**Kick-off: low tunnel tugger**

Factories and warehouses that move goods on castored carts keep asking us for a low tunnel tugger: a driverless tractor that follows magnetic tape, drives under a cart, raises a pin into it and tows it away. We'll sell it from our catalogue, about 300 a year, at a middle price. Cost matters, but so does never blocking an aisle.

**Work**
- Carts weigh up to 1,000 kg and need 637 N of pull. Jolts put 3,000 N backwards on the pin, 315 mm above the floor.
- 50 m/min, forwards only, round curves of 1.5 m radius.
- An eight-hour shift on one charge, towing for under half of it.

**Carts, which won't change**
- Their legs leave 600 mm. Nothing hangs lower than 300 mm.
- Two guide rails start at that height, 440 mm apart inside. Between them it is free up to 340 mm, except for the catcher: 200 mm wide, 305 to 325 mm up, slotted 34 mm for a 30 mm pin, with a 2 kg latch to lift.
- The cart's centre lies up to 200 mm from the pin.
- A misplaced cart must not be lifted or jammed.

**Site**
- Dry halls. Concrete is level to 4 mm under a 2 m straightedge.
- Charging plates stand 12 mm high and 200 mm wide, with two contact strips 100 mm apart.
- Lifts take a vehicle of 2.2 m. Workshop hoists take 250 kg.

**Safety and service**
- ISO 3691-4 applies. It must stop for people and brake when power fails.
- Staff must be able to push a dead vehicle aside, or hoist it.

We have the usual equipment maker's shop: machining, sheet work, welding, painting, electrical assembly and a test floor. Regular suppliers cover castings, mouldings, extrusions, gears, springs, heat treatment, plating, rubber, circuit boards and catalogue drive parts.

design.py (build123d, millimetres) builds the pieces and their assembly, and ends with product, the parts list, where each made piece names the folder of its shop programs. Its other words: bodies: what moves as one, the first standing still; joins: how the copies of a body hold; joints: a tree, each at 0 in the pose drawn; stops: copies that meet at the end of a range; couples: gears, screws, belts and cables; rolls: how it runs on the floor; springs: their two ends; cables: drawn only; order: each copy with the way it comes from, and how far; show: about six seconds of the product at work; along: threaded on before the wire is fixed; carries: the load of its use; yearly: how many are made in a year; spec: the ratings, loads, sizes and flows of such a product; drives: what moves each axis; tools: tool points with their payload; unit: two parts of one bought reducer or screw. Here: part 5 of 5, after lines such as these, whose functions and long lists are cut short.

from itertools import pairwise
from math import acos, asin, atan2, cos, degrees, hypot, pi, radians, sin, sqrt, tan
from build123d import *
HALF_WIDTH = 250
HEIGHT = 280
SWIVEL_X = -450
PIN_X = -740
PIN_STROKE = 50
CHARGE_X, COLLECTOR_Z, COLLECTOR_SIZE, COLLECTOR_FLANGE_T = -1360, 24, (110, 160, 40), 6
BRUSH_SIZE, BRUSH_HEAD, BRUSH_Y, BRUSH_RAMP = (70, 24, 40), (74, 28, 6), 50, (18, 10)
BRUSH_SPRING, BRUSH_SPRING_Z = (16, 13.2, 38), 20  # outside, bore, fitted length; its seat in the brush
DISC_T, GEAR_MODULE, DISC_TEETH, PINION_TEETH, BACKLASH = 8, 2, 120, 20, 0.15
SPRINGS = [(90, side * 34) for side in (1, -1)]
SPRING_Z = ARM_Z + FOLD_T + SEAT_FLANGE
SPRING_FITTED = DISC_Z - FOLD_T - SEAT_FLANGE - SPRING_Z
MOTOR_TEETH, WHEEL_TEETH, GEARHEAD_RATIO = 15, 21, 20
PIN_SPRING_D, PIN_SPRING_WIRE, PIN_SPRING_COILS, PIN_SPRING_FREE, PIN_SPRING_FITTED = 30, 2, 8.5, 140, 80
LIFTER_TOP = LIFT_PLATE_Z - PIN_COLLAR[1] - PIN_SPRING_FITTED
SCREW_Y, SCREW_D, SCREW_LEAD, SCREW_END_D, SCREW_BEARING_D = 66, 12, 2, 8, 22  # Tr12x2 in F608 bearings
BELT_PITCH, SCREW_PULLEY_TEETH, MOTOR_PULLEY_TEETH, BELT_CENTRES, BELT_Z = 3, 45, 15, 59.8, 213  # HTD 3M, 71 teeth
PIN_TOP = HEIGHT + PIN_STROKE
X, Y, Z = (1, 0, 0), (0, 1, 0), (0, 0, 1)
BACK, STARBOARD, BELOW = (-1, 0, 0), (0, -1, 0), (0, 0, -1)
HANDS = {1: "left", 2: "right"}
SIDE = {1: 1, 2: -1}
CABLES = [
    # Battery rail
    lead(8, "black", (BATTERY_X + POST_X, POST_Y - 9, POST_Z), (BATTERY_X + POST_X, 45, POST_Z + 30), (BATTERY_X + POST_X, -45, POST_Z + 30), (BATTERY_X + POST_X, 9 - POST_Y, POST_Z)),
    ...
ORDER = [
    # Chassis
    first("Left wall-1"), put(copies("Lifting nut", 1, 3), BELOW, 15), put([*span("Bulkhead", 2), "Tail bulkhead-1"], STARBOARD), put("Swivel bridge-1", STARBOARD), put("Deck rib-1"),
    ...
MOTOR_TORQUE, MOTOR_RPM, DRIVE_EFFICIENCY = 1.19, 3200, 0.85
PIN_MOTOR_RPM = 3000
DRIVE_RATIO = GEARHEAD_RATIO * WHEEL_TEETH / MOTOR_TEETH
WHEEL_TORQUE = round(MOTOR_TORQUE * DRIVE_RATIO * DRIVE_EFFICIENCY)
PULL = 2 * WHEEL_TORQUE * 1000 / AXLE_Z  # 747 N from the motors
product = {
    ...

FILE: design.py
    "couples": [
        *[{"follows": f"{hand} output", "drive": f"{hand} wheel", "between": [f"Motor sprocket-{k}", f"Wheel sprocket-{k}"], "belt": f"Chain-{k}",
           "ratio": WHEEL_TEETH / MOTOR_TEETH} for k, hand in HANDS.items()],
        *[{"follows": f"{hand} rotor", "drive": f"{hand} output", "ratio": GEARHEAD_RATIO, "between": [f"Gearhead input-{k}", f"Gearhead output-{k}"], "unit": True} for k, hand in HANDS.items()],
        {"follows": "steering pinion", "drive": "swivel", "ratio": -DISC_TEETH / PINION_TEETH, "between": ["Encoder pinion-1", "Swivel disc-1"]},
        {"follows": "lead screw", "drive": "pin lift", "ratio": -360 / SCREW_LEAD, "between": ["Lead screw-1", "Lead nut-1"], "unit": True},
        {"follows": "pin rotor", "drive": "lead screw", "between": ["Motor pulley-1", "Screw pulley-1"], "belt": "Belt-1", "ratio": SCREW_PULLEY_TEETH / MOTOR_PULLEY_TEETH},
    ],
    "springs": [
        *[{"copy": f"Suspension spring-{k}", "from": ["swing arm", [SWIVEL_X + x, y, SPRING_Z]], "to": ["swivel", [SWIVEL_X + x, y, SPRING_Z + SPRING_FITTED]]} for k, (x, y) in enumerate(SPRINGS, 1)],
        *[{"copy": f"Brush spring-{k}", "from": [f"{hand} brush", [CHARGE_X, SIDE[k] * BRUSH_Y, BRUSH_SPRING_Z]],
           "to": ["chassis", [CHARGE_X, SIDE[k] * BRUSH_Y, BRUSH_SPRING_Z + BRUSH_SPRING[2]]]} for k, hand in HANDS.items()],
        {"copy": "Pin spring-1", "from": ["lifter", [PIN_X, 0, LIFTER_TOP]], "to": ["tow pin", [PIN_X, 0, LIFTER_TOP + PIN_SPRING_FITTED]]},
    ],
    "drives": [
        *[{"joint": f"{hand} wheel", "by": [f"Motor stator-{k}", f"Motor rotor-{k}"], "rated": WHEEL_TORQUE, "peak": 2.5 * WHEEL_TORQUE,
           "speed": round(6 * MOTOR_RPM / DRIVE_RATIO), "brake": True} for k, hand in HANDS.items()],
        # 0.127 N m through the 3:1 belt and a screw that passes 26%, which locks itself. Raising asks 160 N at most, lowering under the cart's full pull 400
        {"joint": "pin lift", "by": ["Pin motor-1", "Pin motor rotor-1"], "rated": 298, "peak": 600,
         "speed": round(PIN_MOTOR_RPM / 60 * MOTOR_PULLEY_TEETH / SCREW_PULLEY_TEETH * SCREW_LEAD), "brake": False},
    ],
    "tools": [{"on": "Tow pin-1", "at": [PIN_X, 0, PIN_TOP], "payload_kg": 2}],  # it lifts the catcher's latch; the cart stands on its own castors
    "rolls": {"along": X, "wheels": [*[[f"{hand} wheel", f"Drive tyre-{k}"] for k, hand in HANDS.items()], *[[f"{hand} rear wheel", f"Rear tyre-{k}"] for k, hand in HANDS.items()]]},
    "carries": [{"on": ["Tow pin-1"], "newtons": PULL, "way": BACK}],
    "cables": CABLES,
    "order": ORDER,
    "show": [
        {"move": {"pin lift": -PIN_STROKE}, "seconds": 0.8},  # pin down, to pass under the cart
        {"move": {"roll": 450}, "seconds": 1.2},
        {"move": {"pin lift": 0}, "seconds": 1.5},  # pin up into the catcher
        {"light": True, "move": {"roll": 1200}, "seconds": 1.6},  # tow
        {"move": {"swivel": 60}, "seconds": 0.7},
        {"move": {"swivel": -45}, "seconds": 0.9},
        {"move": {"swivel": 0}, "seconds": 0.5},
    ],
    "spec": {
        "grams": 212000,
        "size": [None, 2 * HALF_WIDTH, None],
        "volts": 24, "watts": 160, "run_hours": 8,  # mean power: 65 W for the electrics, and 200 more while it tows, which is under half of a shift
        "loads": [{"on": "Tow pin-1", "newtons": 3000, "way": BACK, "at": [PIN_X, 0, HEIGHT + 35]}],
    },
}
